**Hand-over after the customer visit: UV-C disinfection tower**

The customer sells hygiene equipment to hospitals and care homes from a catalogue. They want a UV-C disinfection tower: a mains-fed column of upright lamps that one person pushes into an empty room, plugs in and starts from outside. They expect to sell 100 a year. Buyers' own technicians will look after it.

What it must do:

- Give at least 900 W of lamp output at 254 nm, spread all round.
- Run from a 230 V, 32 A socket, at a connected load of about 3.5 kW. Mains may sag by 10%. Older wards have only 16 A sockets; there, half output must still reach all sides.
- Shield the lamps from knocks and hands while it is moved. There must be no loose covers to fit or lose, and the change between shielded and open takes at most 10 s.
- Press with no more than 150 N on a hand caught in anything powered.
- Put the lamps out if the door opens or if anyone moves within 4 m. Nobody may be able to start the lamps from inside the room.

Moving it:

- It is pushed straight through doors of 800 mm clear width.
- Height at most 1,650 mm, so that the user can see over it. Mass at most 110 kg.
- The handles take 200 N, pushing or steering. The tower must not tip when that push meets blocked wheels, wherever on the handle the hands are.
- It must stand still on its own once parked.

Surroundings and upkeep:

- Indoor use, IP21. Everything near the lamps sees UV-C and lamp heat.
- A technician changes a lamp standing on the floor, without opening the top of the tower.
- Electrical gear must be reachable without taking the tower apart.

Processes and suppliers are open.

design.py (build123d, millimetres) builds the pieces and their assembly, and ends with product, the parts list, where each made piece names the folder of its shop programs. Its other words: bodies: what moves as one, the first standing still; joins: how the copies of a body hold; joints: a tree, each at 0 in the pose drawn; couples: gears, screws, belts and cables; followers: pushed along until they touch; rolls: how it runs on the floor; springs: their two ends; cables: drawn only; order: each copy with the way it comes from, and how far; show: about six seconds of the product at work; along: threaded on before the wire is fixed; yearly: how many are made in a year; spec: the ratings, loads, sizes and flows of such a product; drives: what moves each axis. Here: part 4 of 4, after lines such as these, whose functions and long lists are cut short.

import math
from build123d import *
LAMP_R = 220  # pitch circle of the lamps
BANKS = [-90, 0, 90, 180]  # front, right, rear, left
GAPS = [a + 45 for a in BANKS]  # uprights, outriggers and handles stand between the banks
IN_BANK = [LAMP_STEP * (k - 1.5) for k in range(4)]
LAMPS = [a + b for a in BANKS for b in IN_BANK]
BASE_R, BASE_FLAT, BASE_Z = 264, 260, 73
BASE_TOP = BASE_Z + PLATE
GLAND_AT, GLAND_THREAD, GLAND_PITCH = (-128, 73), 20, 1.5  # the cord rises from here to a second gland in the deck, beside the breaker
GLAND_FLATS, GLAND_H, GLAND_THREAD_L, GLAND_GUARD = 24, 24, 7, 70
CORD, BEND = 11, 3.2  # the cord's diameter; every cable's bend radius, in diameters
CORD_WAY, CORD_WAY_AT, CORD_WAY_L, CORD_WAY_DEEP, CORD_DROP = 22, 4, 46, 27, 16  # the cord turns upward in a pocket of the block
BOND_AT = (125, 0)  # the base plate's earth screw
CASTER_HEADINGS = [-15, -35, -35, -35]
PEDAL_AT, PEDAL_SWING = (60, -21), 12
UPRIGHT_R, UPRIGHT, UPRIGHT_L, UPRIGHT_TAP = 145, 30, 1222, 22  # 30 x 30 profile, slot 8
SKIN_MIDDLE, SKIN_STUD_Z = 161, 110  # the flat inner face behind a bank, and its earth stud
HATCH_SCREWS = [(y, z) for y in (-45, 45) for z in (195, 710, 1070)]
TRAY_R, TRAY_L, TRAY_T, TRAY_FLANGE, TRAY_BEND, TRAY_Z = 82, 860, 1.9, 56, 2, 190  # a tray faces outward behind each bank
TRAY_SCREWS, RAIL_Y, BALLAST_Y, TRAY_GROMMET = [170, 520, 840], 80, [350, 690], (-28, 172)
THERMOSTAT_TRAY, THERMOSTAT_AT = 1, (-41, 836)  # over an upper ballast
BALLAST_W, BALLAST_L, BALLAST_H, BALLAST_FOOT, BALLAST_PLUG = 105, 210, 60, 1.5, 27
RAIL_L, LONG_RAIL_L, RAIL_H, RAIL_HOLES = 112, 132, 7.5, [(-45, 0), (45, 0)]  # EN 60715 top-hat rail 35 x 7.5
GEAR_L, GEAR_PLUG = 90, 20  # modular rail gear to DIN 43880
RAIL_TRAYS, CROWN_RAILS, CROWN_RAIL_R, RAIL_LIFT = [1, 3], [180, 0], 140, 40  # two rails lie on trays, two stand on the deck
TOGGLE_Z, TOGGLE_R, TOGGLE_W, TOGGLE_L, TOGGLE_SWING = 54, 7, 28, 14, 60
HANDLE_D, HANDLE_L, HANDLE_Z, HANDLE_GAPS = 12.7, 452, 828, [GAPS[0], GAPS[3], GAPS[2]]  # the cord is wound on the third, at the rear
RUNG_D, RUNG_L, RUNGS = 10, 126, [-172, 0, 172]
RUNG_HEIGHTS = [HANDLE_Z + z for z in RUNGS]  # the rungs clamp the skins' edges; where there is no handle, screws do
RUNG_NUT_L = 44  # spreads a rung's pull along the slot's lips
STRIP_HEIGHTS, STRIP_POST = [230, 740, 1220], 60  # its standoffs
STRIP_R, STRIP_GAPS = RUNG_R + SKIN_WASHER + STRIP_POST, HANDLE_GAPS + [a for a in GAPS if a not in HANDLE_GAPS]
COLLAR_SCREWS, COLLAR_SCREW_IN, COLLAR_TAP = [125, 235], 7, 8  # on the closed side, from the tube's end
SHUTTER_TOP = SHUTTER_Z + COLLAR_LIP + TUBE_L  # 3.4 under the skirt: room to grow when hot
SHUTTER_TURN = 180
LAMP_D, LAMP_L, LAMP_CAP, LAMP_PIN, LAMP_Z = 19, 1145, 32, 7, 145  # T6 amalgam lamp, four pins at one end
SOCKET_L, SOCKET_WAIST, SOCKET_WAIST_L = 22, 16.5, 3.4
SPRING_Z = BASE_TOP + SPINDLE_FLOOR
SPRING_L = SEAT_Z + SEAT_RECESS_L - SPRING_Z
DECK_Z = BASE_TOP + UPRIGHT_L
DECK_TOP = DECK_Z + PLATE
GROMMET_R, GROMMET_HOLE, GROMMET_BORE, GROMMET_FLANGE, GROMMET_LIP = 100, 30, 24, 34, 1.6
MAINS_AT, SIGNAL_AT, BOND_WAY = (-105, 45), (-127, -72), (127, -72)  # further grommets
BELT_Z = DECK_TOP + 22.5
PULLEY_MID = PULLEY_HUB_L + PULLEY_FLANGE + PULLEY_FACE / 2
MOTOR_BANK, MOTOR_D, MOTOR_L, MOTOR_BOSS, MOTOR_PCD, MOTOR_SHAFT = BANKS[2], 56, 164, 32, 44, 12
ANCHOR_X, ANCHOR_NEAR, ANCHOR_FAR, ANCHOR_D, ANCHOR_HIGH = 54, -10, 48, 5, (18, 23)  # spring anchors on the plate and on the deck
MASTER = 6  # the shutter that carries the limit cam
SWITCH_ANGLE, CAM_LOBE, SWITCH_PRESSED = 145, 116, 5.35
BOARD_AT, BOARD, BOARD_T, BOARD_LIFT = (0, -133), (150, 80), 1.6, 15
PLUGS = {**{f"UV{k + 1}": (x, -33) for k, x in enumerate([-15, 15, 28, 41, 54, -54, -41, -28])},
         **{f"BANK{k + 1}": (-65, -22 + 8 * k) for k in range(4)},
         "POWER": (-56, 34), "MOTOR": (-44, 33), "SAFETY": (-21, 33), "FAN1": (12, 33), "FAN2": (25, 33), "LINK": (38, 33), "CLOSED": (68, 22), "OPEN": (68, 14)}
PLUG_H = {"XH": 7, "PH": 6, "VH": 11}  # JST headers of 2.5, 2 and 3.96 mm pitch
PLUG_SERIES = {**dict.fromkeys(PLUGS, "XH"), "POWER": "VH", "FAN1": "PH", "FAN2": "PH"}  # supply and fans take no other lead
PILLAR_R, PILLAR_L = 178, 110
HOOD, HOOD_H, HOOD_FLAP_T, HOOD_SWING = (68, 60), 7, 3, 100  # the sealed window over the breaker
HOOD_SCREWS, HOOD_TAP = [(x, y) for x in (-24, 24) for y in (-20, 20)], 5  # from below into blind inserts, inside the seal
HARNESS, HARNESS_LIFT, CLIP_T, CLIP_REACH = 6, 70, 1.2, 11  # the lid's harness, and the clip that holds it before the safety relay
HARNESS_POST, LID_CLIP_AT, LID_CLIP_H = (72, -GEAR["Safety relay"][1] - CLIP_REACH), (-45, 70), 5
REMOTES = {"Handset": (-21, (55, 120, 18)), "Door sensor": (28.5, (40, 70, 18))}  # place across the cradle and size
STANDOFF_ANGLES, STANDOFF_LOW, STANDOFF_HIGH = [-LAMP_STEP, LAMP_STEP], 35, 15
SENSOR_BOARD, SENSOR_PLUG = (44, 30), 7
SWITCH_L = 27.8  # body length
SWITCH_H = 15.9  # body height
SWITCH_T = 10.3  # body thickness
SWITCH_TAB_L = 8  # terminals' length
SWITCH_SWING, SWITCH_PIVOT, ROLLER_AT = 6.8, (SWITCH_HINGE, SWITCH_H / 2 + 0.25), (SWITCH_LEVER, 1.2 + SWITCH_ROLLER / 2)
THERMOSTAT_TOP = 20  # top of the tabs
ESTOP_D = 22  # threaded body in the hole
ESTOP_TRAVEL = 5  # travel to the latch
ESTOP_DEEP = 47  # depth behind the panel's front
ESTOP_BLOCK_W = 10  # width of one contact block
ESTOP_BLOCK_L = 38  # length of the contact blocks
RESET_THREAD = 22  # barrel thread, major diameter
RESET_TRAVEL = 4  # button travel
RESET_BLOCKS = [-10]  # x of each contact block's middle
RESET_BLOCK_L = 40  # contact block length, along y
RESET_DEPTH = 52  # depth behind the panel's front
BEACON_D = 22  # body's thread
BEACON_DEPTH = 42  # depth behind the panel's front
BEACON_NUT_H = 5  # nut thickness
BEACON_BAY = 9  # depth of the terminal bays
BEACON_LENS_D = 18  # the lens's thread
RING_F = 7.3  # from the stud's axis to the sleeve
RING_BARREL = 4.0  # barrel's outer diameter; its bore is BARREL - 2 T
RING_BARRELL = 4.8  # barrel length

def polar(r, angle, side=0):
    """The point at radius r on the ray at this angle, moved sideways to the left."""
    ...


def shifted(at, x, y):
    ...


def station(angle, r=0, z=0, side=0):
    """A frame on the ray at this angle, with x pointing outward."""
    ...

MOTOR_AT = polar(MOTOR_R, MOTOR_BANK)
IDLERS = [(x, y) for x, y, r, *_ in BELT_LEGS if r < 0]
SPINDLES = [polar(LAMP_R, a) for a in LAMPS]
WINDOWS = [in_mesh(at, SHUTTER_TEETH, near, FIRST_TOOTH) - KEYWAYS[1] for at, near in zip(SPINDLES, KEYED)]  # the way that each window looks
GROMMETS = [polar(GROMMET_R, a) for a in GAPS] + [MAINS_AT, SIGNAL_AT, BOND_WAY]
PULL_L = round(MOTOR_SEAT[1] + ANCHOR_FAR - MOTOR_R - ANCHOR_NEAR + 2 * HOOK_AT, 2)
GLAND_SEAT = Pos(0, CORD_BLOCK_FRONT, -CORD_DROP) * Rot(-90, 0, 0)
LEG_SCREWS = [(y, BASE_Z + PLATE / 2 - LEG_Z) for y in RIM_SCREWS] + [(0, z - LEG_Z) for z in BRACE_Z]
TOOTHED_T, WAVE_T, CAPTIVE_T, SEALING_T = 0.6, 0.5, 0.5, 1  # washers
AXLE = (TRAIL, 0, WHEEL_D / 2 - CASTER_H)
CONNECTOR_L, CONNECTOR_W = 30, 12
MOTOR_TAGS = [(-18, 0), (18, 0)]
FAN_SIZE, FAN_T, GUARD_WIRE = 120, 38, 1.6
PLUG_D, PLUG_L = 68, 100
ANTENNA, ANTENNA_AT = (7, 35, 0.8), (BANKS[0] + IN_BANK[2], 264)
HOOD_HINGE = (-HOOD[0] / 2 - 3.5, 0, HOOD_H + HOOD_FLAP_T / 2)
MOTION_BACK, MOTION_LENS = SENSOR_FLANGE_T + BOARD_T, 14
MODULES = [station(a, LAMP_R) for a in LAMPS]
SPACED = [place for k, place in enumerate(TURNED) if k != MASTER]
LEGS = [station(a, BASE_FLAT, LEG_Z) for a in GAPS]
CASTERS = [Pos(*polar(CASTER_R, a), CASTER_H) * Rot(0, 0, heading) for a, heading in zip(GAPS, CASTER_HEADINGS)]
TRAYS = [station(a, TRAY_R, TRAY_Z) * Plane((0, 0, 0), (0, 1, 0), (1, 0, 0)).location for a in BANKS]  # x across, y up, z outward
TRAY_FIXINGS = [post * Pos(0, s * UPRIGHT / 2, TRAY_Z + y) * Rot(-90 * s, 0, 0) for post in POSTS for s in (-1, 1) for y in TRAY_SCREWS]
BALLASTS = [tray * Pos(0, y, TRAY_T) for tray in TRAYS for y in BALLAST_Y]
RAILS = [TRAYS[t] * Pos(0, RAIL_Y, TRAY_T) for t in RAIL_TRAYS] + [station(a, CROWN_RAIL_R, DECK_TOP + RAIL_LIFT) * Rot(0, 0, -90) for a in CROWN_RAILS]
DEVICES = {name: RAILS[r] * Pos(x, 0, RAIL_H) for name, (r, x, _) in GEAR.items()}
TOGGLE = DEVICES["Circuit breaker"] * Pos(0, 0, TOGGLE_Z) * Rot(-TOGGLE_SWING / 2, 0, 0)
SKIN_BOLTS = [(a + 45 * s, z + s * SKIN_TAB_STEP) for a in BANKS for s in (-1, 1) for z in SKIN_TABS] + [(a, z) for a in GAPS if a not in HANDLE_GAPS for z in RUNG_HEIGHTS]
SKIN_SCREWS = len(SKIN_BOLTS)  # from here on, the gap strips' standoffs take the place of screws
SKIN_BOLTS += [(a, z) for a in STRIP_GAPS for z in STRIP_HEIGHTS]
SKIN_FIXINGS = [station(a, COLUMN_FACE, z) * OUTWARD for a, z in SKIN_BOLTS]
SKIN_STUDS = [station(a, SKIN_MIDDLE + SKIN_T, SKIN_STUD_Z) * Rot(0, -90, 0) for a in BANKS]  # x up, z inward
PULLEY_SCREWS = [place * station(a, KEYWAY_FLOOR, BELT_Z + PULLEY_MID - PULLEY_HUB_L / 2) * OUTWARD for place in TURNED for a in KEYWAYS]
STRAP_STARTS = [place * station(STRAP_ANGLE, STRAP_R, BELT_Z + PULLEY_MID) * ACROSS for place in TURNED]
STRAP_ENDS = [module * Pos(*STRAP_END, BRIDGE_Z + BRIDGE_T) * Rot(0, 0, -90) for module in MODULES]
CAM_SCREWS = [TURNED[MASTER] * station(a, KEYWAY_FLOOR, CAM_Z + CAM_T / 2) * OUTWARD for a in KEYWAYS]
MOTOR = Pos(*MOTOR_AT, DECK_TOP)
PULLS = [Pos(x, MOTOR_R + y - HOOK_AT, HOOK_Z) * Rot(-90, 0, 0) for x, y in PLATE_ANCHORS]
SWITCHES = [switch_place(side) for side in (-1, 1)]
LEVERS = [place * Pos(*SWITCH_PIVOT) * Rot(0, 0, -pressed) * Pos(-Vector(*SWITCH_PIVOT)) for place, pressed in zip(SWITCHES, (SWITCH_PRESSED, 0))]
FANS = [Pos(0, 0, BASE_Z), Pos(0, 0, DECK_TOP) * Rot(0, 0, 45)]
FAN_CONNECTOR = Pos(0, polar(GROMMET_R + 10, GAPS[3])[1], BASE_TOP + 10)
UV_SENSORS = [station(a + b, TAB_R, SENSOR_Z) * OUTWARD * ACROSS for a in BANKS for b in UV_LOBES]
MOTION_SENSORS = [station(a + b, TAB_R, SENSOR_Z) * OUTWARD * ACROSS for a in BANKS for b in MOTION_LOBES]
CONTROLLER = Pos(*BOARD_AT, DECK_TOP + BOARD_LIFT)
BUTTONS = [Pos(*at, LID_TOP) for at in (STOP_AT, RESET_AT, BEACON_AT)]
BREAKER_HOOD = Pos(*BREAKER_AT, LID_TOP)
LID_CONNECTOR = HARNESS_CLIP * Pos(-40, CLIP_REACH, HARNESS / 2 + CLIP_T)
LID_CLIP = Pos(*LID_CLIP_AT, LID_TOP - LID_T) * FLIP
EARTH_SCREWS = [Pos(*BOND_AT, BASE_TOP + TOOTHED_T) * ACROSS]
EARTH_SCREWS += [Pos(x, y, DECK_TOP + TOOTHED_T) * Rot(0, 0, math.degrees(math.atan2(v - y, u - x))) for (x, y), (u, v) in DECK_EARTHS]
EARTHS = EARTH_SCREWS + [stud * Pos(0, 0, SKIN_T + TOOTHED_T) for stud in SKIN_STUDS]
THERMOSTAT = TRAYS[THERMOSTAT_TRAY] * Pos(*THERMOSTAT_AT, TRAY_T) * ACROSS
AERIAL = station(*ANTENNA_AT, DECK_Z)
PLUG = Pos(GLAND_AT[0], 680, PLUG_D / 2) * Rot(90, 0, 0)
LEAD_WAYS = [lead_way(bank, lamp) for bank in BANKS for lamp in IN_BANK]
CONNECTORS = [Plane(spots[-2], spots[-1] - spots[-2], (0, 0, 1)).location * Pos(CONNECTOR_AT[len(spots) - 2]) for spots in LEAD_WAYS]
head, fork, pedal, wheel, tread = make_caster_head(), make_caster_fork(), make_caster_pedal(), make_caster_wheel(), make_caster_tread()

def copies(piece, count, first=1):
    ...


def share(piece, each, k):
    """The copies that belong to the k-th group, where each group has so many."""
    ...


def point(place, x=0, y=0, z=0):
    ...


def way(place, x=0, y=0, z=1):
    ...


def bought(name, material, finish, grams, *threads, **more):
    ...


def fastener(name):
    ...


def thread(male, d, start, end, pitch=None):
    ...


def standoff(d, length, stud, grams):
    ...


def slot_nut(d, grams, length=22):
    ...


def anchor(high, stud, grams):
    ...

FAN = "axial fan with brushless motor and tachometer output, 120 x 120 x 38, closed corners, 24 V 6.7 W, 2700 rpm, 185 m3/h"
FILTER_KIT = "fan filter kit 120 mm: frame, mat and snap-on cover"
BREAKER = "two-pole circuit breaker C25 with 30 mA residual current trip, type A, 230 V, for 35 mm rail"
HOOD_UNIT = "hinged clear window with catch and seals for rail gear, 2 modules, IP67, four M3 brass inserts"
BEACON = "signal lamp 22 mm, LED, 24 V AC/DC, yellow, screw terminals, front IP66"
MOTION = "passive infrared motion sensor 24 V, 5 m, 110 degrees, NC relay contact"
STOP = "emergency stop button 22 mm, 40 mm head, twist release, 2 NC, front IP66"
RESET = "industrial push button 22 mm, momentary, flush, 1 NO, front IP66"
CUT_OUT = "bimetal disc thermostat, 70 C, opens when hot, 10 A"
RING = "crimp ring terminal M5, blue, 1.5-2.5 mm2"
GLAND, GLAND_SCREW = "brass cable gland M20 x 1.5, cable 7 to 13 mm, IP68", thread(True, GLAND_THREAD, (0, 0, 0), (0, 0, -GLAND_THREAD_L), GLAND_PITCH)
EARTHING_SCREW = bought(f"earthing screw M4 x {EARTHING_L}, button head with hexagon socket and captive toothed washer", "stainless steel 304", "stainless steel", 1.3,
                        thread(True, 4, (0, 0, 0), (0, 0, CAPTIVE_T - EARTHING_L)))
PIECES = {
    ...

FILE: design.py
    "Fan frame": bought(FAN, "pbt, glass-filled", "black plastic", 180),
    "Fan rotor": bought(FAN, "pbt, glass-filled", "dark grey plastic", 124),
    "Fan guard": bought("wire finger guard, 120 mm", "zinc steel", "chrome", 34),
    "Radio antenna": bought("self-adhesive 2.4 GHz antenna 35 x 7, with coaxial lead and MMCX plug", "FR4", "black plastic", 1),
    "Filter frame": bought(FILTER_KIT, "ABS V0", "black plastic", 35),
    "Filter mat": bought(FILTER_KIT, "foam", "dark grey foam", 2),
    "Filter cover": bought(FILTER_KIT, "ABS V0", "black plastic", 20),
    "Ballast": bought("electronic preheat ballast for two 200 W amalgam lamps, 230 V 1.9 A, outputs 115 V 2 A, 24 V enable input, lamp-good contact", "aluminium", "aluminium", 1900),
    "Rail": bought("top-hat rail EN 60715, 35 x 7.5, 112 long", "zinc steel", "zinc steel", 38),
    "Long rail": bought("top-hat rail EN 60715, 35 x 7.5, 132 long", "zinc steel", "zinc steel", 45),
    "Circuit breaker": bought(BREAKER, "PA6 V0", "light grey plastic", 235),
    "Breaker toggle": bought(BREAKER, "PA6 V0", "black plastic", 5),
    "Breaker window frame": bought(HOOD_UNIT, "PC V0", "black plastic", 22, *[thread(False, 3, (*at, 0), (*at, HOOD_TAP)) for at in HOOD_SCREWS]),
    "Breaker window flap": bought(HOOD_UNIT, "PC", "clear", 16),
    "Breaker window seal": bought(HOOD_UNIT, "foam", "dark grey foam", 0.5),
    "Inrush limiter": bought("inrush current limiter 230 V 28 A, 48 A peak, with bypass relay, for 35 mm rail", "PC V0", "dark grey plastic", 160),
    "Mains filter": bought("mains filter 250 V 30 A, for 35 mm rail", "PA6 V0", "grey plastic", 450),
    "Contactor": bought("contactor 40 A 230 V, 2 NO + mirror contact, coil 24 V DC, for 35 mm rail", "PA6 V0", "light grey plastic", 260),
    "Distribution block": bought("distribution terminal block, L N PE, 41 A, for 35 mm rail", "PA6 V0", "blue plastic", 160),
    "Fuse block": bought("fuse block 250 V 32 A, four outlets L N PE, each with a ceramic fuse 5 x 20, T6.3 A H, for 35 mm rail", "PA6 V0", "grey plastic", 130),
    "Supply fuse": bought("two-level fuse terminal 250 V, L with a ceramic fuse 5 x 20, T2 A H, N straight through, 4 mm2, for 35 mm rail", "PA6 V0", "grey plastic", 35),
    "Power supply": bought("power supply 230 V to 24 V, 2.5 A, 60 W, for 35 mm rail", "PC V0", "dark grey plastic", 190),
    "Safety relay": bought("configurable two-channel safety relay 24 V, PL e, 20 inputs with test pulses, timers and logic, 4 safe relay outputs 2 A, 2 signal outputs 24 V, for 35 mm rail", "PA6 V0", "yellow plastic", 300),
    "Safety receiver": bought("two-channel safety radio receiver 24 V, 2.4 GHz, PL d, for two transmitters, two safe contact pairs, start contact, serial port, for 35 mm rail", "PA6 V0", "yellow plastic", 160),
    "Thermostat body": bought(CUT_OUT, "phenolic", "black plastic", 2.4),
    "Thermostat cap": bought(CUT_OUT, "aluminium", "aluminium", 0.8),
    "Thermostat bracket": bought(CUT_OUT, "zinc steel", "zinc steel", 1.5),
    "Thermostat tabs": bought(CUT_OUT, "tinned brass", "tin", 1.4),
    "Sensor window": bought("ground fused-silica diffuser 25 x 2", "quartz glass", "#c9d6cf plastic", 2.2),
    "Motion sensor": bought(MOTION, "PC", "#7d8a90 plastic", 22),
    "Motion sensor lens": bought(MOTION, "HDPE", "#c9d6cf plastic", 0.5),
    "Emergency stop body": bought(STOP, "pa6", "black plastic", 14, thread(True, ESTOP_D, (0, 0, -13), (0, 0, -0.5), 1.5)),
    "Emergency stop head": bought(STOP, "pa6", "red plastic", 14),
    "Emergency stop nut": bought(STOP, "pa6", "grey plastic", 4, thread(False, ESTOP_D, (0, 0, -8), (0, 0, -2), 1.5)),
    "Emergency stop contacts": bought(STOP, "pa6", "grey plastic", 28),
    "Reset button barrel": bought(RESET, "pa66", "black plastic", 12, thread(True, RESET_THREAD, (0, 0, -1), (0, 0, -14), 1.5)),
    "Reset button cap": bought(RESET, "pc", "blue plastic", 2.5),
    "Reset button nut": bought(RESET, "pa66", "grey plastic", 3, thread(False, RESET_THREAD, (0, 0, -2), (0, 0, -7), 1.5)),
    "Reset button contacts": bought(RESET, "pa66", "grey plastic", 19),
    "Warning lamp body": bought(BEACON, "pa6", "black plastic", 13.7, thread(True, BEACON_D, (0, 0, 0), (0, 0, -27), 1.5), thread(False, BEACON_LENS_D, (0, 0, 3), (0, 0, -3), 1)),
    "Warning lamp lens": bought(BEACON, "pc", "yellow plastic", 3.6, thread(True, BEACON_LENS_D, (0, 0, 3), (0, 0, -2), 1)),
    "Warning lamp nut": bought(BEACON, "pa6", "black plastic", 2, thread(False, BEACON_D, (0, 0, 0), (0, 0, -BEACON_NUT_H), 1.5)),
    "Handset": bought("two-channel safety radio handset 2.4 GHz, PL d, with display, stop button and a start key that works only in its coded wall holder, own battery", "PC", "grey plastic", 140),
    "Door sensor": bought("two-channel safety radio door sensor 2.4 GHz, PL d, with supervised link, own battery", "PC", "light grey plastic", 55),
    "Cradle": bought("self-adhesive cradle for handset and door sensor", "ABS", "black plastic", 28),
    "Cord gland": bought(f"{GLAND}, with strain-relief clamp and stainless spring guard", "brass", "nickel", 75, GLAND_SCREW),
    "Deck gland": bought(GLAND, "brass", "nickel", 47, GLAND_SCREW),
    "Harness clip": bought("nylon P-clip for a 6 mm cable, M4", "PA6", "black plastic", 0.7),
    "Lid clip": bought("self-adhesive locking clip for a 6 mm cable, 25 x 25", "PA6", "white plastic", 1.5),
    "Mains plug": bought("industrial mains plug IEC 60309, 32 A 230 V, 2P + E", "pa6", "blue plastic", 210),
    "Earth terminal": bought(RING, "copper, tinned", "tin", 0.76),
    "Earth terminal sleeve": bought(RING, "pvc", "blue plastic", 0.09),
    "Strap terminal": bought("crimp ring terminal M4, bare, 1.5-2.5 mm2", "copper, tinned", "tin", 0.65),
    "Grommet": bought("nylon snap bushing for a 30 mm hole, bore 24, thick panel to 12.7 mm", "PA6", "black plastic", 2.5),
    "Tray grommet": bought("nylon snap bushing for a 30 mm hole, bore 24, panel to 2 mm", "PA6", "black plastic", 1.5),

    "Board standoff": standoff(3, BOARD_LIFT, 6, 3),
    "Bridge standoff": standoff(6, STANDOFF_LOW, 10, 23),
    "Socket standoff": standoff(6, STANDOFF_HIGH, 10, 10),
    "Lid pillar": standoff(6, PILLAR_L, 10, 74),
    "Strip standoff": standoff(6, STRIP_POST, 10, 40),
    "Rail standoff": standoff(4, RAIL_LIFT, 8, 13),
    "Harness standoff": standoff(4, HARNESS_LIFT, 8, 23),
    "Plate anchor": anchor(ANCHOR_HIGH[0], 4.5, 5.6), "Deck anchor": anchor(ANCHOR_HIGH[1], 8, 6.8),
    "Guide screw": bought("shoulder screw 5 x 6, M4, 12.9", "alloy steel 12.9", "blackened steel", 3.4, thread(True, 4, (0, 0, -2), (0, 0, -8))),
    "Tray nut": slot_nut(5, 14.3), "Skin nut": slot_nut(6, 13.8), "Rung nut": slot_nut(8, 28.2, RUNG_NUT_L),
    "Skin washer": bought("serrated contact washer NF E 25-511 L, M6, 18 x 1.4", "stainless steel 304", "stainless steel", 2.4),  # drawn flat
    "Stop pin": bought("slotted spring pin ISO 8752 5 x 20, heavy duty, 17.54 kN", "spring steel", "oiled spring steel", 1.8),
    "Earth washer": bought("toothed lock washer DIN 6797 A, M5", "stainless steel 304", "stainless steel", 0.2),
    "Lid washer": bought("bonded sealing washer M6, 6.7 x 11 x 1, stainless with EPDM lip", "stainless steel 316", "stainless steel", 0.4),  # ring and lip are drawn as one
    "Hatch screw": EARTHING_SCREW, "Strap screw": EARTHING_SCREW,
    "Clinch nut": {"bought": "CLINCH M4"}, "Hatch nut": {"bought": "CLINCH M4"}, "Earth stud": {"bought": "STUD M5x10"}, "Thermostat stud": {"bought": "STUD M3x8"},
    "Earth nut": fastener("ISO4032 M5"), "Thermostat nut": fastener("ISO4032 M3"),
    "Guide washer": fastener("ISO7089 M5"), "Socket set screw": fastener("ISO4026 M3x5"),
    "Base screw": fastener("ISO10642 M8x30"), "Deck screw": fastener("ISO4762 M8x30"), "Idler screw": fastener("ISO4762 M8x45"),
    "Spindle screw": fastener("ISO7380 M6x16"), "Outrigger screw": fastener("ISO10642 M6x30"),
    "Socket plate screw": fastener("ISO7380 M6x12"), "Lid screw": fastener("ISO7380 M6x12"), "Strip screw": fastener("ISO7380 M6x12"), "Skin screw": fastener("ISO7380 M6x10"),
    "Tray screw": fastener("ISO7380 M5x8"), "Earth screw": fastener("ISO7380 M5x12"),
    "Skirt spring washer": fastener("DIN137 M5"),  # a wave washer, drawn flat
    "Motor screw": fastener("ISO7380 M5x12"), "Skirt screw": fastener("ISO7380 M5x12"),
    "Collar screw, thread lock": fastener("ISO7380 M4x8"), "Ballast screw": fastener("ISO7380 M4x6"), "Rail screw": fastener("ISO7380 M4x6"),
    "Fan screw": fastener("ISO4762 M4x50"), "Filter screw": fastener("ISO7380 M4x16"), "Handle screw": fastener("ISO7380 M4x16"),
    "Cord block screw": fastener("ISO4762 M5x35"), "Harness screw": fastener("ISO7380 M4x8"), "Breaker window screw": fastener("ISO7380 M3x6"),
    "Board screw": fastener("ISO7380 M3x6"), "Holder screw": fastener("ISO7380 M3x10"), "Sensor screw": fastener("ISO7380 M3x10"), "Switch screw": fastener("ISO7380 M3x16"),
}

# ---------------------------------------------------------------- bodies, joints and the belt drive
Z = [0, 0, 1]
COUNT = len(LAMPS)
SHUTTERS = ["shutter" if k == MASTER else f"shutter {k + 1}" for k in range(COUNT)]
MASTER_PULLEY = f"Shutter pulley-{MASTER + 1}"
BODIES, JOINTS, COUPLES = {"frame": ["Base plate-1"]}, [], []


def joint(name, on, members, at, axis=Z, kind="hinge", **more):
    BODIES[name] = members
    JOINTS.append({"name": name, "type": kind, "on": on, "moves": name, "at": list(at), "axis": list(axis), **more})


def belted(name, wheel, **more):
    COUPLES.append({"follows": name, "drive": "shutter", "between": [wheel, MASTER_PULLEY], "belt": "Timing belt-1", **more})


for k, name in enumerate(SHUTTERS):
    members = [f"{piece}-{k + 1}" for piece in ("Shutter tube", "End collar", "Bush", "Hollow shaft", "Bearing inner ring", "Shutter pulley")]
    members += share("Collar screw, thread lock", 4, k) + share("Pulley screw", 2, k) + [f"Strap terminal-{k + 1}", f"Strap screw-{k + 1}"]
    if k == MASTER:
        joint(name, "frame", members + ["Limit cam-1", *copies("Cam screw", 2)], (*SPINDLES[k], SHUTTER_TOP), range=[0, SHUTTER_TURN])
    else:
        joint(name, "frame", members + [f"Pulley spacer-{k + (k < MASTER)}"], (*SPINDLES[k], SHUTTER_TOP))
        belted(name, f"Shutter pulley-{k + 1}")
joint("motor", "frame", ["Motor shaft-1", "Motor pulley-1", "Motor pulley screws-1"], (*MOTOR_AT, DECK_TOP))
belted("motor", "Motor pulley-1")
for k, at in enumerate(IDLERS, 1):
    joint(f"idler {k}", "frame", [f"Idler roller-{k}"], (*at, BELT_Z))
    belted(f"idler {k}", f"Idler roller-{k}", crossed=True)  # the belt is not crossed: the idlers run on its back, and so turn the other way
for k, (name, pressed) in enumerate((("open switch", SWITCH_PRESSED), ("closed switch", 0))):
    joint(name, "frame", [f"Switch lever-{k + 1}"], point(LEVERS[k], *SWITCH_PIVOT, SWITCH_T / 2), way(LEVERS[k], z=-1), range=[-pressed, SWITCH_SWING - pressed])
for k, place in enumerate(CASTERS, 1):
    joint(f"swivel {k}", "frame", [f"Caster fork-{k}"], point(place))
    joint(f"wheel {k}", f"swivel {k}", [f"Caster wheel-{k}", f"Caster tread-{k}"], point(place, *AXLE), way(place, 0, 1, 0))
    joint(f"brake {k}", f"swivel {k}", [f"Caster pedal-{k}"], point(place, PEDAL_AT[0], 0, PEDAL_AT[1]), way(place, 0, 1, 0), range=[0, PEDAL_SWING],
          holds_by=[f"Caster pedal-{k}", f"Caster fork-{k}"])
for k, place in enumerate(FANS, 1):
    joint(f"fan {k}", "frame", [f"Fan rotor-{k}"], point(place))
# the emergency stop latches inside its body; the reset button keeps no setting, and its own spring holds it up
joint("emergency stop", "frame", ["Emergency stop head-1"], point(BUTTONS[0]), [0, 0, -1], "slide", range=[0, ESTOP_TRAVEL], holds_by=["Emergency stop head-1", "Emergency stop body-1"])
joint("reset", "frame", ["Reset button cap-1"], point(BUTTONS[1]), [0, 0, -1], "slide", range=[0, RESET_TRAVEL], holds_by=["Reset button cap-1", "Reset button barrel-1"])
joint("breaker", "frame", ["Breaker toggle-1"], point(TOGGLE), way(TOGGLE, 1, 0, 0), range=[0, TOGGLE_SWING], holds_by=["Breaker toggle-1", "Circuit breaker-1"])
joint("breaker window", "frame", ["Breaker window flap-1"], point(BREAKER_HOOD, *HOOD_HINGE), [0, -1, 0], range=[0, HOOD_SWING], holds_by=["Breaker window flap-1", "Breaker window frame-1"])

RAIL_COPIES = [*copies("Rail", 3), "Long rail-1"]
RAIL_GEAR = [["Fuse block-1", "Distribution block-1"], ["Inrush limiter-1", "Mains filter-1"], ["Circuit breaker-1", "Contactor-1", "Contactor-2"],
             ["Power supply-1", "Supply fuse-1", "Safety relay-1", "Safety receiver-1"]]
JOINS = [
    *[[f"Outrigger cover-{k}", f"Outrigger-{k}", "glue"] for k in range(1, 5)],
    *[[nut, f"Ballast tray-{t + 1}", "press"] for t in range(4) for nut in share("Clinch nut", 4, t)],
    *[[nut, f"Ballast tray-{t + 1}", "press"] for k, t in enumerate(RAIL_TRAYS) for nut in share("Clinch nut", 2, 8 + k)],
    *[[nut, f"Column skin-{k + 1}", "press"] for k in range(4) for nut in share("Hatch nut", len(HATCH_SCREWS), k)],
    *[[device, rail, "snap"] for rail, devices in zip(RAIL_COPIES, RAIL_GEAR) for device in devices],
    *[[f"Bush-{k}", f"End collar-{k}", "press"] for k in range(1, COUNT + 1)],
    *[[f"Bearing inner ring-{k}", f"Hollow shaft-{k}", "press"] for k in range(1, COUNT + 1)],
    *[[f"Earth stud-{k}", f"Column skin-{k}", "press"] for k in range(1, 5)],
    *[[stud, f"Ballast tray-{THERMOSTAT_TRAY + 1}", "press"] for stud in copies("Thermostat stud", 2)],
    *[[f"Sensor window-{k}", f"Sensor housing-{k}", "glue"] for k in range(1, len(UV_SENSORS) + 1)],
    *[[grommet, "Top deck-1", "snap"] for grommet in copies("Grommet", len(GROMMETS))],
    *[[f"Tray grommet-{k}", f"Ballast tray-{k}", "snap"] for k in range(1, 5)],
    ["Stop pin-1", "Top deck-1", "press"],
    ["Filter cover-1", "Filter frame-1", "snap"],
    ["Radio antenna-1", "Crown skirt-1", "glue"],
    ["Cradle-1", "Lid-1", "glue"],
    ["Lid clip-1", "Lid-1", "glue"],
    *[[f"{name}-1", "Cradle-1", "rests"] for name in REMOTES],
]


# ---------------------------------------------------------------- order of assembly
def put(names, side=Z, travel=30):
    return {"put": [names] if isinstance(names, str) else names, "from": list(side), "travel": travel}


def group(name, steps, side=Z, travel=30):
    return [{"group": name, "steps": steps}, put("@" + name, side, travel)]


def first(*names):
    return {"put": list(names)}


BELOW = [0, 0, -1]


def outrigger_steps(k):
    caster = [f"Caster {part}-{k + 1}" for part in ("head", "seal", "fork", "pedal", "wheel", "tread")]
    outward = way(LEGS[k], 1, 0, 0)
    return [*group(f"outrigger {k + 1}", [first(f"Outrigger-{k + 1}"), put(f"Outrigger cover-{k + 1}")], outward), put(share("Outrigger screw", len(LEG_SCREWS), k), outward, 35), put(caster, BELOW)]


def earth_steps(n, fastener, side=Z):
    return [put(f"Earth washer-{n}", side), put([f"Earth terminal-{n}", f"Earth terminal sleeve-{n}"], side), put(fastener, side)]


def upright_steps(k):
    """The nuts slide in from the top, the lowest first."""
    nuts = [(z, f"Skin nut-{n}") for n, (a, z) in enumerate(SKIN_BOLTS, 1) if (a - GAPS[k]) % 360 == 0]
    nuts += zip(RUNG_HEIGHTS, share("Rung nut", 3, HANDLE_GAPS.index(GAPS[k]))) if GAPS[k] in HANDLE_GAPS else []
    return group(f"upright {k + 1}", [first(f"Upright-{k + 1}"), *[put(nut, Z, UPRIGHT_L) for nut in share("Tray nut", 6, k) + [nut for _, nut in sorted(nuts)]]], Z, 60)


def rail_steps(r):
    outward = way(RAILS[r])
    devices = [[device, "Breaker toggle-1"] if device == "Circuit breaker-1" else device for device in RAIL_GEAR[r]]
    return [put(RAIL_COPIES[r], outward), put(share("Rail screw", 2, r), outward), *[put(device, outward, 90) for device in devices]]


def tray_steps(k):
    outward, inward, n = way(TRAYS[k]), way(TRAYS[k], z=-1), k + 1
    clinch = share("Clinch nut", 4, k) + (share("Clinch nut", 2, 8 + RAIL_TRAYS.index(k)) if k in RAIL_TRAYS else [])
    steps = [first(f"Ballast tray-{n}"), put(clinch, inward, 10), put(f"Tray grommet-{n}", outward, 10)]
    if k == THERMOSTAT_TRAY:
        steps += [put(copies("Thermostat stud", 2), inward, 10), put([f"Thermostat {part}-1" for part in ("body", "cap", "bracket", "tabs")], outward), put(copies("Thermostat nut", 2), outward)]
    steps = group(f"tray {n}", steps, outward, 180)
    steps += [put(share("Tray screw", 3, side), way(TRAY_FIXINGS[3 * side]), 15) for side in (2 * k, (2 * k - 1) % 8)]
    steps += [put(share("Ballast", 2, k), outward, 90), put(share("Ballast screw", 4, k), outward)]
    return steps + (rail_steps(RAIL_TRAYS.index(k)) if k in RAIL_TRAYS else [])


def skin_screws(first_one, count):
    return [put(copies(piece, count, first_one + 1), way(SKIN_FIXINGS[first_one]), 15) for piece in ("Skin washer", "Skin screw")]


def skin_steps(k):
    outward, n = way(TRAYS[k]), k + 1
    steps = [first(f"Column skin-{n}"), put(f"Earth stud-{n}", outward, 12), *earth_steps(len(EARTH_SCREWS) + n, f"Earth nut-{n}", way(SKIN_STUDS[k]))]
    steps += [put(share("Hatch nut", len(HATCH_SCREWS), k), way(SKIN_STUDS[k]), 10)]
    return [*group(f"skin {n}", steps, outward, 100), *skin_screws(4 * k, 2), *skin_screws(4 * k + 2, 2), put(f"Column hatch-{n}", outward), put(share("Hatch screw", len(HATCH_SCREWS), k), outward, 10)]


def shutter_steps(k):
    n = k + 1
    steps = [first(f"Shutter tube-{n}"), *group(f"lower hub {n}", [first(f"End collar-{n}"), put(f"Bush-{n}", BELOW, 20)], BELOW, 20), put(f"Hollow shaft-{n}", Z, 25),
             *[put(share("Collar screw, thread lock", 2, 2 * k + s), (*polar(1, WINDOWS[k] + a), 0), 12) for s, a in enumerate(COLLAR_SCREWS)]]
    return group(f"shutter {n}", steps, Z, 80)


def holder_steps(k):
    n = k + 1
    return group(f"holder {n}", [first(f"Socket holder-{n}"), put(f"Lamp socket-{n}", BELOW, 40), put(f"Socket set screw-{n}", way(MODULES[k], 1, 0, 0), 8)], Z, 95)


def sensor_steps():
    steps = []
    for k, place in enumerate(UV_SENSORS + MOTION_SENSORS):
        inward, n = way(place, z=-1), k + 1
        if k < len(UV_SENSORS):
            steps += [*group(f"UV sensor {n}", [first(f"Sensor housing-{n}"), put(f"Sensor window-{n}", way(place), 5)], inward, 28), put(f"UV sensor board-{n}", inward, 10)]
        else:
            steps += [put([f"{piece}-{n - len(UV_SENSORS)}" for piece in ("Motion sensor", "Motion sensor lens")], inward, 28)]
        steps += [put(share("Sensor screw", 2, k), inward, 12)]
    return steps


def strip_steps(k, strip):
    """The strip goes on over the rungs, before their bar."""
    outward, each = (*polar(1, STRIP_GAPS[k]), 0), len(STRIP_HEIGHTS)
    return [put(copies("Skin washer", each, SKIN_SCREWS + each * k + 1), outward, 15), put(share("Strip standoff", each, k), outward),
            put(strip, outward, 70), put(share("Strip screw", each, k), outward)]


def handle_steps(k):
    outward = (*polar(1, HANDLE_GAPS[k]), 0)
    return [put(share("Handle rung", 3, k), outward), *strip_steps(k, f"Gap strip-{k + 1}"), put(f"Handle bar-{k + 1}", outward), put(share("Handle screw", 3, k), outward)]


def units(count, *pieces, side=Z, travel=30):
    """Bought units go in whole, one a step."""
    return [put([f"{piece}-{k}" for piece in pieces], side, travel) for k in range(1, count + 1)]


# The tower is built on a stand, which leaves the base plate's underside free, and gets its outriggers last.
ORDER = [  # the cables have no steps: the column's are laid before its skins go on, the crown's before the lid
    first("Base plate-1"), put(copies("Foot block", 4)), put(copies("Base screw", 8), BELOW, 32),
    *group("lower fan", [first("Fan plate-1"), put(["Fan frame-1", "Fan rotor-1"]), put("Fan guard-1"), put(copies("Fan screw", 4), Z, 55)], BELOW, 50), put("Fan connector-1"),
    put("Filter frame-1", BELOW, 12), put(copies("Filter screw", 4), BELOW, 20), put("Filter mat-1", BELOW, 12), put("Filter cover-1", BELOW, 15),
    *earth_steps(1, "Earth screw-1"), *[step for k in range(4) for step in upright_steps(k)], put(copies("Base screw", 4, 9), BELOW, 32),
    *group("cord block", [first("Cord block-1"), put("Cord gland-1", way(GLAND_SEAT), 12)], BELOW), put(copies("Cord block screw", 4), BELOW, 40),
    *[step for k in range(4) for step in tray_steps(k)], *[step for k in range(4) for step in skin_steps(k)], *skin_screws(16, len(RUNGS)),
    *[step for k in range(len(HANDLE_GAPS)) for step in handle_steps(k)], *strip_steps(len(HANDLE_GAPS), "Plain gap strip-1"),
    put(copies("Lamp spindle", COUNT)), put(copies("Spindle screw", COUNT), Z, 70), put(copies("Lamp spring", COUNT), Z, 60), put(copies("Lamp seat", COUNT)),
    *[step for k in range(COUNT) for step in shutter_steps(k)],

    *group("crown", [first("Top deck-1"), put("Stop pin-1"), put(copies("Grommet", len(GROMMETS)), Z, 20), put("Deck gland-1", Z, 12),
                     put("Crown skirt-1", BELOW, 130), put(copies("Skirt spring washer", 8), BELOW, 15), put(copies("Skirt screw", 8), BELOW, 15), put("Radio antenna-1")], Z, 70),
    put(copies("Deck screw", 4), Z, 35), *units(COUNT, "Bearing inner ring", "Bearing outer ring", travel=55),
    *earth_steps(2, "Earth screw-2"), *earth_steps(3, "Earth screw-3"),
    put("Limit cam-1", Z, 50), *[put(f"Cam screw-{k}", way(place), 20) for k, place in enumerate(CAM_SCREWS, 1)],
    *[put([f"Limit switch-{k + 1}", f"Switch lever-{k + 1}"], way(place, 0, -1, 0), 10) for k, place in enumerate(SWITCHES)], put(copies("Switch screw", 4)),
    put(copies("Pulley spacer", len(SPACED)), Z, 50), put(copies("Shutter pulley", COUNT), Z, 35), *[put(f"Pulley screw-{k}", way(place), 12) for k, place in enumerate(PULLEY_SCREWS, 1)],
    *group("drive", [first("Motor plate-1"), put(["Gear motor-1", "Motor shaft-1"], BELOW, 35), put(copies("Motor screw", 4)), put(["Motor pulley-1", "Motor pulley screws-1"], Z, 35),
                     put(copies("Plate anchor", 2))], Z, 180),
    put(copies("Guide washer", 4)), put(copies("Guide screw", 4)), put(copies("Deck anchor", 2)),
    {"put": ["Timing belt-1"], "in_place": "wound"},  # an endless belt, laid slack round the pulleys with all windows looking outward; the idlers then go in behind it
    put(copies("Idler spacer", len(IDLERS))), *units(len(IDLERS), "Idler sleeve", "Idler roller"), put(copies("Idler screw", len(IDLERS)), Z, 50),
    put(copies("Belt spring", 2)), put(copies("Bridge standoff", 8)),
    put(["Fan frame-2", "Fan rotor-2"]), put("Fan guard-2"), put(copies("Fan screw", 4, 5), Z, 55),
    put(copies("Board standoff", 6)), put("Controller board-1"), put(copies("Board screw", 6)),
    put(copies("Sensor bridge", 4), Z, 80), put(copies("Strap terminal", 2 * COUNT)), put(copies("Strap screw", 2 * COUNT)),
    put(copies("Socket standoff", 8)), *sensor_steps(), put(copies("Lid pillar", 4)),
    put(copies("Rail standoff", 4)), put("Harness standoff-1"), *rail_steps(2), *rail_steps(3), put("Harness clip-1"), put("Harness screw-1"), put("Lid connector-1"),
    *units(COUNT, "UV-C lamp", "Lamp caps", travel=1230), *[step for k in range(COUNT) for step in holder_steps(k)],
    put(copies("Socket plate", 4)), put(copies("Socket plate screw", 8)), put(copies("Holder screw", COUNT)), put(copies("Lamp connector", COUNT)),
    *group("lid", [first("Lid-1"), put(["Emergency stop body-1", "Emergency stop head-1"]), put("Emergency stop nut-1", BELOW), put("Emergency stop contacts-1", BELOW),
                   put(["Reset button barrel-1", "Reset button cap-1"]), put("Reset button nut-1", BELOW), put("Reset button contacts-1", BELOW),
                   put(["Warning lamp body-1", "Warning lamp lens-1"], Z, 45), put("Warning lamp nut-1", BELOW, 45), put("Cradle-1"), put("Lid clip-1", BELOW),
                   put(["Breaker window frame-1", "Breaker window flap-1", *copies("Breaker window seal", 2)]), put(copies("Breaker window screw", 4), BELOW)], Z, 60),
    put(copies("Lid washer", 4)), put(copies("Lid screw", 4)), *[step for k in range(4) for step in outrigger_steps(k)], put(["Handset-1", "Door sensor-1"]), put("Mains plug-1"),
]

# ---------------------------------------------------------------- wiring
# 230 V, 15.3 A (17 A at 207 V): 32 A plug, cord 3 x 2.5, a gland at the base and another in the deck, C25 breaker with 30 mA trip (left crown rail,
#   under a sealed window in the lid), two 40 A contactors in series, inrush limiter (48 A peak, where the breaker takes 125) and filter on the left
#   tray, distribution block and fuse block on the right tray. All this is 2.5 mm2. From each T6.3 A fuse, 3 x 0.75 mm2 takes 3.8 A (4.3 at 207 V) to a
#   tray's pair of ballasts. The upper ballast feeds its bank's first and third lamp, the lower one the second and fourth, by four-core PTFE leads that
#   part at a connector under the lid. Every second lamp alone takes 7.7 A, which a 16 A socket gives through an adapter.
# Earth: the cord's core goes to a screw of its own in the bare deck; from a second screw to the distribution block, and from there a wire each to the
#   base plate, to the stud of each skin and to the ballasts. Uprights, trays, bridges and gap strips are bare; handles, hatches and lid have bare seats. Each
#   shutter has a strap of 1.5 mm2 copper braid from its pulley to the bridge; dog-point screws and collar screws, on bare seats, carry the bond on
#   to the tube. The strap is wound loosely round the socket holder, and unwinds half a turn as the shutter closes.
# 24 V, 2.5 A: 2.5 mm2 runs from the breaker to a T2 A fuse beside the power supply (right crown rail). That feeds safety relay, receiver, motion
#   sensors and warning lamp (0.4 A), the contactors' coils (0.4 A) and the controller's POWER plug (1.4 A at most). 3.3 V, 0.1 A: a converter on the
#   controller, for processor and UV sensors.
# Shutter motor (limited to its rated 0.6 A): bridge on the controller, plug MOTOR. Its supply passes the safety relay's third output, which only the
#   emergency stop opens, so the shutters close after every other trip. No brake and no encoder: the gearbox holds, and two limit switches (plugs
#   OPEN and CLOSED) end each stroke.
# Radio: handset and door sensor talk on two channels to the safety receiver, whose antenna is on the plastic skirt, beyond the metal deck's edge. Each
#   has its own pair of contacts there, which also opens when its link is silent for 0.5 s. Dose and state go to the handset by plug LINK.
# Fans (0.28 A each) run whenever there is power, and report their speed: plugs FAN1 and FAN2. The lower one parts at a connector beside it.
# Ballasts: plugs BANK1 to BANK4 each carry two enables (10 mA) and the lamp-good contacts. Eight UV sensors: analogue inputs, plugs UV1 to UV8.
# Controller's plugs: POWER is a JST VH (10 A), FAN1 and FAN2 are JST PH (2 A), the others JST XH (3 A).
# Lid: emergency stop (4 cores), reset button (2) and warning lamp (2) share one harness to the safety relay. Its slack lets the lid lift 400 mm, and
#   it parts at a connector.
# Safety relay, 16 of 20 inputs: emergency stop 2, handset's stop 2, door sensor 2, motion sensors 4, thermostat 1, mirror contacts 2, reset button 1,
#   handset's start 1, RUN 1. Four safe outputs: contactor A, contactor B, motor supply, warning lamp. Two signal outputs to plug SAFETY: WARN works
#   the sounder; READY, on with the contactors, has the processor open the shutters and enable the ballasts, and close them again when it falls.
# Start: 1, the reset button only arms the relay, for 3 minutes; the contactors stay open, so motion and the door trip nothing while the room is left.
#   2, the handset's start key, in its coded holder outside the room, counts only after the door has opened and shut and all motion sensors have been quiet for 10 s.
#   3, warning lamp and sounder run for 45 s with every input live; then both contactors pull. Nothing is muted while they are in, and no timer alone starts them.
# Stop: any input drops both contactors and disarms the relay, so each run takes a new reset inside the room. The processor toggles RUN at 5 Hz from its
#   main loop, and stops at the end of the dose or when a fan stands; a level that stays for 0.3 s, high or low, trips the relay, so a shorted transistor or
#   a hung processor does too. The relay's own timer ends any run after 60 minutes.
CABLES = []
LEAD, CORE, THIN_CORE, CONTROL, SIGNAL, WIRE = 5.5, 3.6, 2.4, 4, 3, 1.6  # lamp lead, mains cores of 2.5 and 0.75 mm2, control and signal cables, single wire
STRAP, STRAP_COIL_R, STRAP_PITCH, STRAP_LIFT = 1.8, 18, 2.6, 5.5  # the braid; its coil as drawn, with the shutter open, and its height over the pulley
SENSOR_RING, SENSOR_LEVEL, SENSOR_STEP = 208, DECK_TOP + 84.6, 3.3


def cable(d, colour, *corners):
    """Straight runs between the corners, each corner rounded."""
    spots = [Vector(*c) for c in corners]
    ways = [(b - a).normalized() for a, b in zip(spots, spots[1:])]
    through = [(spots[0], ways[0])]
    for spot, before, after in zip(spots[1:], ways, ways[1:]):
        reach = BEND * d * math.tan(math.radians(before.get_angle(after)) / 2)
        through += [(spot - before * reach, before), (spot + after * reach, after)] if reach > 0.1 else []
    through.append((spots[-1], ways[-1]))
    CABLES.append({"d": d, "finish": colour, "through": [["frame", [round(v, 2) for v in spot], [round(v, 4) for v in heading]] for spot, heading in through]})


def level(z, *spots):
    """A run at this height, over these points."""
    return [(spot[0], spot[1], z) for spot in spots]


def hoop(d, colour, start, z, end, *via):
    """Straight up or down to this height, across, and straight into the other terminal."""
    cable(d, colour, start, *level(z, start, *via, end), end)


def gear_lead(name, end, x=0, z=GEAR_PLUG, out=14):
    """A terminal at the upper or outer (1), or the lower or inner (-1) end of rail gear, and the corner before it."""
    return [point(DEVICES[name], x, end * (GEAR_L / 2 + y), z) for y in (0, out)]


def link(d, colour, one, other, *via):
    cable(d, colour, *one, *via, *other[::-1])


def lead(terminal, z):
    """A terminal, and the corner at this height over or under it."""
    return [terminal, *level(z, terminal)]


def ballast_terminal(k, end, x=0):
    return point(BALLASTS[k], x, end * (BALLAST_L / 2 + 10), BALLAST_PLUG)


def on_tray(t, x, y, z):
    return point(TRAYS[t], x, y, z)


def earth_lead(k, out=28):
    return [point(EARTHS[k], x, 0, RING_BARREL / 2) for x in (RING_F + RING_BARRELL - 1, out)]


def plug(name, pin=0):
    """A plug on the controller, or the left (-1) or right (1) pin of a two-way plug."""
    return point(CONTROLLER, PLUGS[name][0] + 1.25 * pin, PLUGS[name][1], BOARD_T + PLUG_H[PLUG_SERIES[name]])


def fan_lead(k, y=0):
    return point(FANS[k], 1 - FAN_SIZE / 2, y, FAN_T)


BLACK, GREY, WHITE, BROWN, BLUE, GREEN, RED = "black rubber", "grey plastic", "white plastic", "brown plastic", "blue plastic", "green plastic", "red plastic"
POLES = [(-1, RED), (1, BLACK)]
TERMINAL_R = TRAY_T + BALLAST_PLUG
SHEATH_END = DECK_TOP + GLAND_H + 5

# mains; the cord is drawn half a metre long, where it has five
cord_end, outlet = point(PLUG, z=PLUG_L), BASE_Z - CORD_DROP
cable(CORD, BLACK, cord_end, *level(cord_end[2], shifted(cord_end, 0, -25)), *level(CORD / 2, shifted(cord_end, 0, -130), shifted(GLAND_AT, 0, 300)),
      *level(outlet, shifted(GLAND_AT, 0, 175), GLAND_AT), (*GLAND_AT, SHEATH_END))
for k, (colour, core, beside) in enumerate(((BROWN, (-2.3, 0), (-118, 67)), (BLUE, (1.2, -2), (-121, 62)))):
    x, z = 9 - 18 * k, 14 + 6 * k
    inlet = gear_lead("Circuit breaker", 1, x, z)
    link(CORE, colour, lead((*shifted(GLAND_AT, *core), SHEATH_END), inlet[0][2]), inlet, (inlet[1][0], GLAND_AT[1] + core[1], inlet[0][2]))
    for source, target, end in (("Circuit breaker", "Contactor A", -1), ("Contactor A", "Contactor B", 1)):
        link(CORE, colour, gear_lead(source, end, x, z), gear_lead(target, end, x, z))
    start, slot = gear_lead("Contactor B", -1, x, z), shifted(MAINS_AT, 2 - 5 * k, 2 - 5 * k)
    link(CORE, colour, start, gear_lead("Inrush limiter", -1, -x, z, 14 + 6 * k), *level(DECK_TOP + 20 + 5 * k, start[1], slot), *level(1285, slot), *level(1220, beside),
         *level(TRAY_Z + RAIL_Y - GEAR_L / 2 - 14 - 6 * k, beside))
    link(CORE, colour, gear_lead("Inrush limiter", 1, x, z), gear_lead("Mains filter", 1, x, z))
    link(CORE, colour, gear_lead("Mains filter", -1, 0, 10 + 10 * k, 57 + 5 * k), gear_lead("Distribution block", -1, 0, 10 + 10 * k, 57 + 5 * k))
    link(CORE, colour, gear_lead("Circuit breaker", -1, x, 5 + 4.5 * k), gear_lead("Supply fuse", -1, 0, 5 + 4.5 * k))
    link(THIN_CORE, colour, gear_lead("Supply fuse", 1, 0, z, 9), gear_lead("Power supply", 1, 14, z, 9))
for colour, z in ((BROWN, 10), (BLUE, 16), (GREEN, 22)):
    link(CORE, colour, gear_lead("Distribution block", 1, -15, z), gear_lead("Fuse block", 1, 15, z))
for t, (x, y, z) in enumerate([(-5, -5, 30), (-17, 0, 44), (5, -5, 30), (0, 5, 40)]):  # to the other trays through the grommets and the shaft between them
    x, y = shifted(TRAY_GROMMET, x, y)
    start, end = on_tray(1, x, RAIL_Y + GEAR_L / 2, z), ballast_terminal(2 * t, -1, TRAY_GROMMET[0])
    through = [on_tray(1, x, y, z)] + ([on_tray(1, x, y, -45), on_tray(t, TRAY_GROMMET[0], y, -45)] if t != 1 else [])
    cable(6.5, GREY, start, *through, on_tray(t, TRAY_GROMMET[0], y + 45 * (t == 1), TERMINAL_R), end)
    cable(6.5, GREY, ballast_terminal(2 * t, 1, -6), ballast_terminal(2 * t + 1, -1, -6))
    cable(SIGNAL, GREY, ballast_terminal(2 * t, 1, 6), ballast_terminal(2 * t + 1, -1, 6))

# earth
link(CORE, GREEN, earth_lead(1), lead((*shifted(GLAND_AT, 1.2, 2), SHEATH_END), SHEATH_END + 14), *level(SHEATH_END + 14, point(EARTHS[1], 48)))
bond = gear_lead("Distribution block", -1, -20, 30, 20)
link(CORE, GREEN, earth_lead(2), bond, *level(DECK_TOP + 20, point(EARTHS[2], 54), BOND_WAY), *level(bond[1][2], BOND_WAY))
end = gear_lead("Distribution block", -1, 9, BOND_AT[0] - TRAY_R - TRAY_T - RAIL_H)[0]
link(CORE, GREEN, earth_lead(0)[:1], lead(end, BASE_TOP + TOOTHED_T + RING_BARREL / 2))
for k, (x, z, height) in enumerate(((-20, 12, 144), (16, 36, 144), (22, 22, 150), (14, 8, 156))):
    link(CORE, GREEN, earth_lead(len(EARTH_SCREWS) + k, height - SKIN_STUD_Z), lead(gear_lead("Distribution block", -1, x, z)[0], height))
for body, module, start, end in zip(SHUTTERS, MODULES, STRAP_STARTS, STRAP_ENDS):
    barrel, low = (RING_F + RING_BARRELL - 1, 0, RING_BARREL / 2), BELT_Z + PULLEY_MID + STRAP_LIFT
    coil = [module * station(a, STRAP_COIL_R, low + STRAP_PITCH * (a - 180) / 360) for a in range(180, 601, 60)]
    through = [[body, point(start, *barrel), way(start, 1, 0, 0)], *[["frame", point(place), way(place, 0, 1, 0)] for place in coil], ["frame", point(end, *barrel), way(end, -1, 0, 0)]]
    CABLES.append({"d": STRAP, "finish": "tin", "through": through})

# lamp leads: from the socket to its connector, and from there to the ballast
for k, ((top, *corner, slot), place) in enumerate(zip(LEAD_WAYS, CONNECTORS)):
    t, side, lower = k // 4, math.copysign(1, IN_BANK[k % 4]), k % 2
    end, beside = ballast_terminal(2 * t + 1 - lower, 1, 22 * side), on_tray(t, side * (BALLAST_W / 2 + 8), 0, TERMINAL_R)
    down = [*level(1080, beside), *level(end[2] + 95, beside), *level(end[2] + 25, end)] if lower else level(1100, end)
    cable(LEAD, WHITE, (top.X, top.Y, LAMP_Z + LAMP_L + SOCKET_L), top, *corner, point(place, -CONNECTOR_L / 2))
    cable(LEAD, WHITE, point(place, CONNECTOR_L / 2), slot, (slot.X, slot.Y, DECK_Z - 40 - 130 * lower), *down, end)


# signals between crown and column
def over_trays(z, via, end):
    return [z, *level(z, via, end), end]


RISER = [  # diameter, colour, plug, place in the grommet, and the way on: how low it drops, then its corners
    *[(CONTROL, GREY, plug(f"BANK{t + 1}"), slot, over_trays(1070 + 8 * t, polar(40, BANKS[t]), ballast_terminal(2 * t + 1, 1))) for t, slot in enumerate(((-1, -8), (5, -7), (8, -1)))],
    (CONTROL, GREY, plug("BANK4"), (-7, -3), [1090, *level(1030, ballast_terminal(7, 1)), ballast_terminal(7, 1)]),
    *[(WIRE, colour, plug("MOTOR", s), (5 - s, 6 + s), over_trays(1125 + s, (s, 40), point(MOTOR, *tag, -MOTOR_L - 6))) for (s, colour), tag in zip(POLES, MOTOR_TAGS)],
    (SIGNAL, BLACK, plug("FAN1"), (-4, 7), [1060, *level(1060, (-60, 7), polar(GROMMET_R + 10, GAPS[3])), *level(FAN_CONNECTOR.position.Z, polar(GROMMET_R + 10, GAPS[3])), point(FAN_CONNECTOR, -CONNECTOR_L / 2)])]
height = DECK_TOP + 35
for d, colour, start, (x, y), (low, *onward) in RISER:  # each lies over the one before on its way to the grommet
    slot, under = shifted(SIGNAL_AT, x, y), shifted((SIGNAL_AT[0], 0), x, y)
    round_power = [(-50, -114)] * (start[0] > -50)  # in front of the POWER plug
    cable(d, colour, start, *level(height + d / 2, start, *round_power, slot), *level(1280, slot), *level(1160, under), *level(low, under), *onward)
    height += d + 0.3
turn = point(FAN_CONNECTOR, 65)  # this slack lets the lower fan come down and show its connector
cable(SIGNAL, BLACK, point(FAN_CONNECTOR, CONNECTOR_L / 2), turn, *level(130, turn, fan_lead(0, -30)), fan_lead(0, -30))
for s, _ in POLES:
    start, slot, tab = gear_lead("Safety relay", -1, -16, 6 + s, 7 + s), shifted(BOND_WAY, -6, 6 + s), [point(THERMOSTAT, 6 * s, 0, THERMOSTAT_TOP + z) for z in (0, 15 - 2 * s)]
    link(WIRE, WHITE, start, tab, *level(DECK_TOP + 12 - s, start[1], slot), *level(1100, slot), *level(1060, tab[1]))

# crown: the lid's harness lies in a loop over the fan, and fans out behind the clip under the lid
harness = point(LID_CONNECTOR)
clip, fork = point(LID_CLIP, z=LID_CLIP_H), point(LID_CLIP, 0, -12, LID_CLIP_H)
cable(HARNESS, GREY, (CROWN_RAIL_R - GEAR_L / 2, *harness[1:]), point(LID_CONNECTOR, CONNECTOR_L / 2))
loop = [(-65, harness[1], harness[2]), (-65, 25, harness[2] + 4), (50, 25, harness[2] + 10), (50, -45, harness[2] + 17), (clip[0], -45, clip[2] - 5), (clip[0], 35, clip[2])]
cable(HARNESS, GREY, point(LID_CONNECTOR, -CONNECTOR_L / 2), *loop, fork)
stop = [point(BUTTONS[0], -ESTOP_BLOCK_W / 2, -ESTOP_BLOCK_L / 2 - y, 8 - ESTOP_DEEP) for y in (-5, 14)]
link(CONTROL, GREY, [fork, (fork[0], 105, fork[2])], stop, (fork[0], *stop[1][1:]))
for s, colour in POLES:
    for x, y, z, end in ((-2.5, 100, DECK_TOP + 53, point(BUTTONS[1], RESET_BLOCKS[0], s * (RESET_BLOCK_L / 2 - 6), -RESET_DEPTH)),
                         (2.5, 92, DECK_TOP + 63, point(BUTTONS[2], 6 * s, 0, BEACON_BAY - BEACON_DEPTH))):
        start, corner = (fork[0] + x, fork[1], fork[2] - 1.5 + s), (fork[0] + 2 * x, y + s, fork[2] - 1.5 + s)
        link(WIRE, colour, [start, corner], lead(end, z - s), *level(z - s, corner))

# crown: the safety relay's leads
for k, ((s, colour), x) in enumerate(zip(POLES, (-10, 18))):
    link(WIRE, colour, gear_lead("Power supply", -1, 18, 20 + 4 * k, 8), gear_lead("Safety relay", -1, -18, 20 + 4 * k, 8))
    link(CONTROL, GREY, gear_lead("Safety relay", -1, x, 5, 32), gear_lead("Contactor " + "AB"[k], -1, 9 * k - 9, 5))
link(CONTROL, GREY, gear_lead("Safety receiver", -1, 0, 36), gear_lead("Safety relay", -1, 7, 36))
aerial = gear_lead("Safety receiver", -1, 3, 18)
link(1.8, GREY, aerial, lead(point(AERIAL, 0, -10, ANTENNA[2]), aerial[0][2]), *level(aerial[0][2], (58, -60), (5, -140), polar(LAMP_R + 20, BANKS[0])))
for name, d, source, x, z, via in (("POWER", CONTROL, "Safety relay", 19, 14, (30, -70)), ("SAFETY", 5, "Safety relay", 19, 20, (45, -64)), ("LINK", SIGNAL, "Safety receiver", -3, 8, (56, -56))):
    start = gear_lead(source, -1, x, z)
    link(d, GREY, start, lead(plug(name), start[0][2]), *level(start[0][2], via))

# crown: the controller's leads
hoop(SIGNAL, BLACK, plug("FAN2"), DECK_TOP + 50, fan_lead(1))
for k, (name, place) in enumerate(zip(("OPEN", "CLOSED"), SWITCHES)):
    common = [point(place, -9, -SWITCH_H / 2 - SWITCH_TAB_L - y, SWITCH_T / 2) for y in (0, 10)]
    contact = [point(place, SWITCH_L / 2 + SWITCH_TAB_L + x, -1.5, SWITCH_T / 2) for x in (0, 8)]
    for (s, colour), (tab, clear) in zip(POLES, (common, contact)):
        cable(WIRE, colour, tab, clear, *level(DECK_TOP + 31 + 4 * k + s, clear, (135, -10), (95, -80), plug(name, s)), plug(name, s))


def sensor_lead(place, back, layer, end):
    """From a sensor round the ring over the lamp leads; a lead from further away lies lower."""
    start, clear = (point(place, 0, SENSOR_PLUG, -MOTION_BACK - z) for z in (back, 18))
    begin, finish = (math.degrees(math.atan2(y, x)) for x, y, _ in (start, end[0]))
    turn = (finish - begin + 180) % 360 - 180
    steps = math.ceil(abs(turn) / 20)
    link(SIGNAL, BLACK, [start, clear], end, *level(SENSOR_LEVEL + SENSOR_STEP * layer, *[polar(SENSOR_RING, begin + turn * n / steps) for n in range(steps)]))


for place, (x, layer) in zip(MOTION_SENSORS, ((2, 0), (10, 1), (-14, 1), (-6, 0))):
    sensor_lead(place, 0, layer, gear_lead("Safety relay", 1, x, SENSOR_LEVEL + SENSOR_STEP * layer - DECK_TOP - RAIL_LIFT - RAIL_H, 22))
LAYERS = sorted({abs(x) for name, (x, _) in PLUGS.items() if name.startswith("UV")}, reverse=True)
for k, place in enumerate(UV_SENSORS, 1):
    layer = 2 + LAYERS.index(abs(PLUGS[f"UV{k}"][0]))
    sensor_lead(place, PLUG_H["XH"], layer, lead(plug(f"UV{k}"), SENSOR_LEVEL + SENSOR_STEP * layer))

product = {
    "name": "UV-C disinfection tower",
    "yearly": 100,
    "pieces": PIECES,
    "bodies": BODIES,
    "joins": JOINS,
    "joints": JOINTS,
    "couples": COUPLES,
    "followers": [{"joint": name, "between": [f"Switch lever-{k}", "Limit cam-1"], "toward": -1} for k, name in enumerate(("open switch", "closed switch"), 1)],
    # the slip hub passes 2.5 of the motor's 5 N m; 36:24 and 87% through the belt give 3.3 N m at the shutters, whose thrust bushes, bearings and idlers take 1.3 to 1.9
    "drives": [{"joint": "shutter", "by": ["Gear motor-1", "Motor shaft-1"], "rated": 3.3, "peak": 3.3, "speed": 40},
               *[{"joint": f"fan {k}", "by": [f"Fan frame-{k}", f"Fan rotor-{k}"], "rated": 0.012, "peak": 0.018, "speed": 16200} for k in (1, 2)]],
    "cables": CABLES,
    "order": ORDER,
    "springs": [{"copy": f"Lamp spring-{k}", "from": ["frame", point(module, z=SPRING_Z)], "to": ["frame", point(module, z=SPRING_Z + SPRING_L)]} for k, module in enumerate(MODULES, 1)]
    + [{"copy": f"Belt spring-{k}", "from": ["frame", point(place)], "to": ["frame", point(place, z=PULL_L)]} for k, place in enumerate(PULLS, 1)],
    "rolls": {"along": way(CASTERS[-1], -1, 0, 0), "wheels": [[f"wheel {k}", f"Caster tread-{k}"] for k in range(1, 5)]},
    "show": [{"move": {"shutter": SHUTTER_TURN, "swivel 1": CASTER_HEADINGS[-1] - CASTER_HEADINGS[0]}, "seconds": 1.2},
             {"move": {"roll": 400}, "seconds": 1.5},
             {"move": {f"brake {k}": PEDAL_SWING for k in range(1, 5)}, "seconds": 0.4},
             {"move": {"shutter": 0}, "seconds": 1.5},
             {"light": True, "seconds": 0.3},
             {"move": {"fan 1": 1440, "fan 2": 1440}, "seconds": 1.4, "steady": True}],
    "spec": {"grams": 98000,
             "volts": 230, "watts": 3500, "ip": 21, "hot": {lamp: 110 for lamp in copies("UV-C lamp", COUNT)},
             "loads": [{"on": "Handle bar-1", "newtons": 200, "way": [*polar(1, HANDLE_GAPS[0] + turn), 0]} for turn in (180, 90)]},  # a push, and steering
}
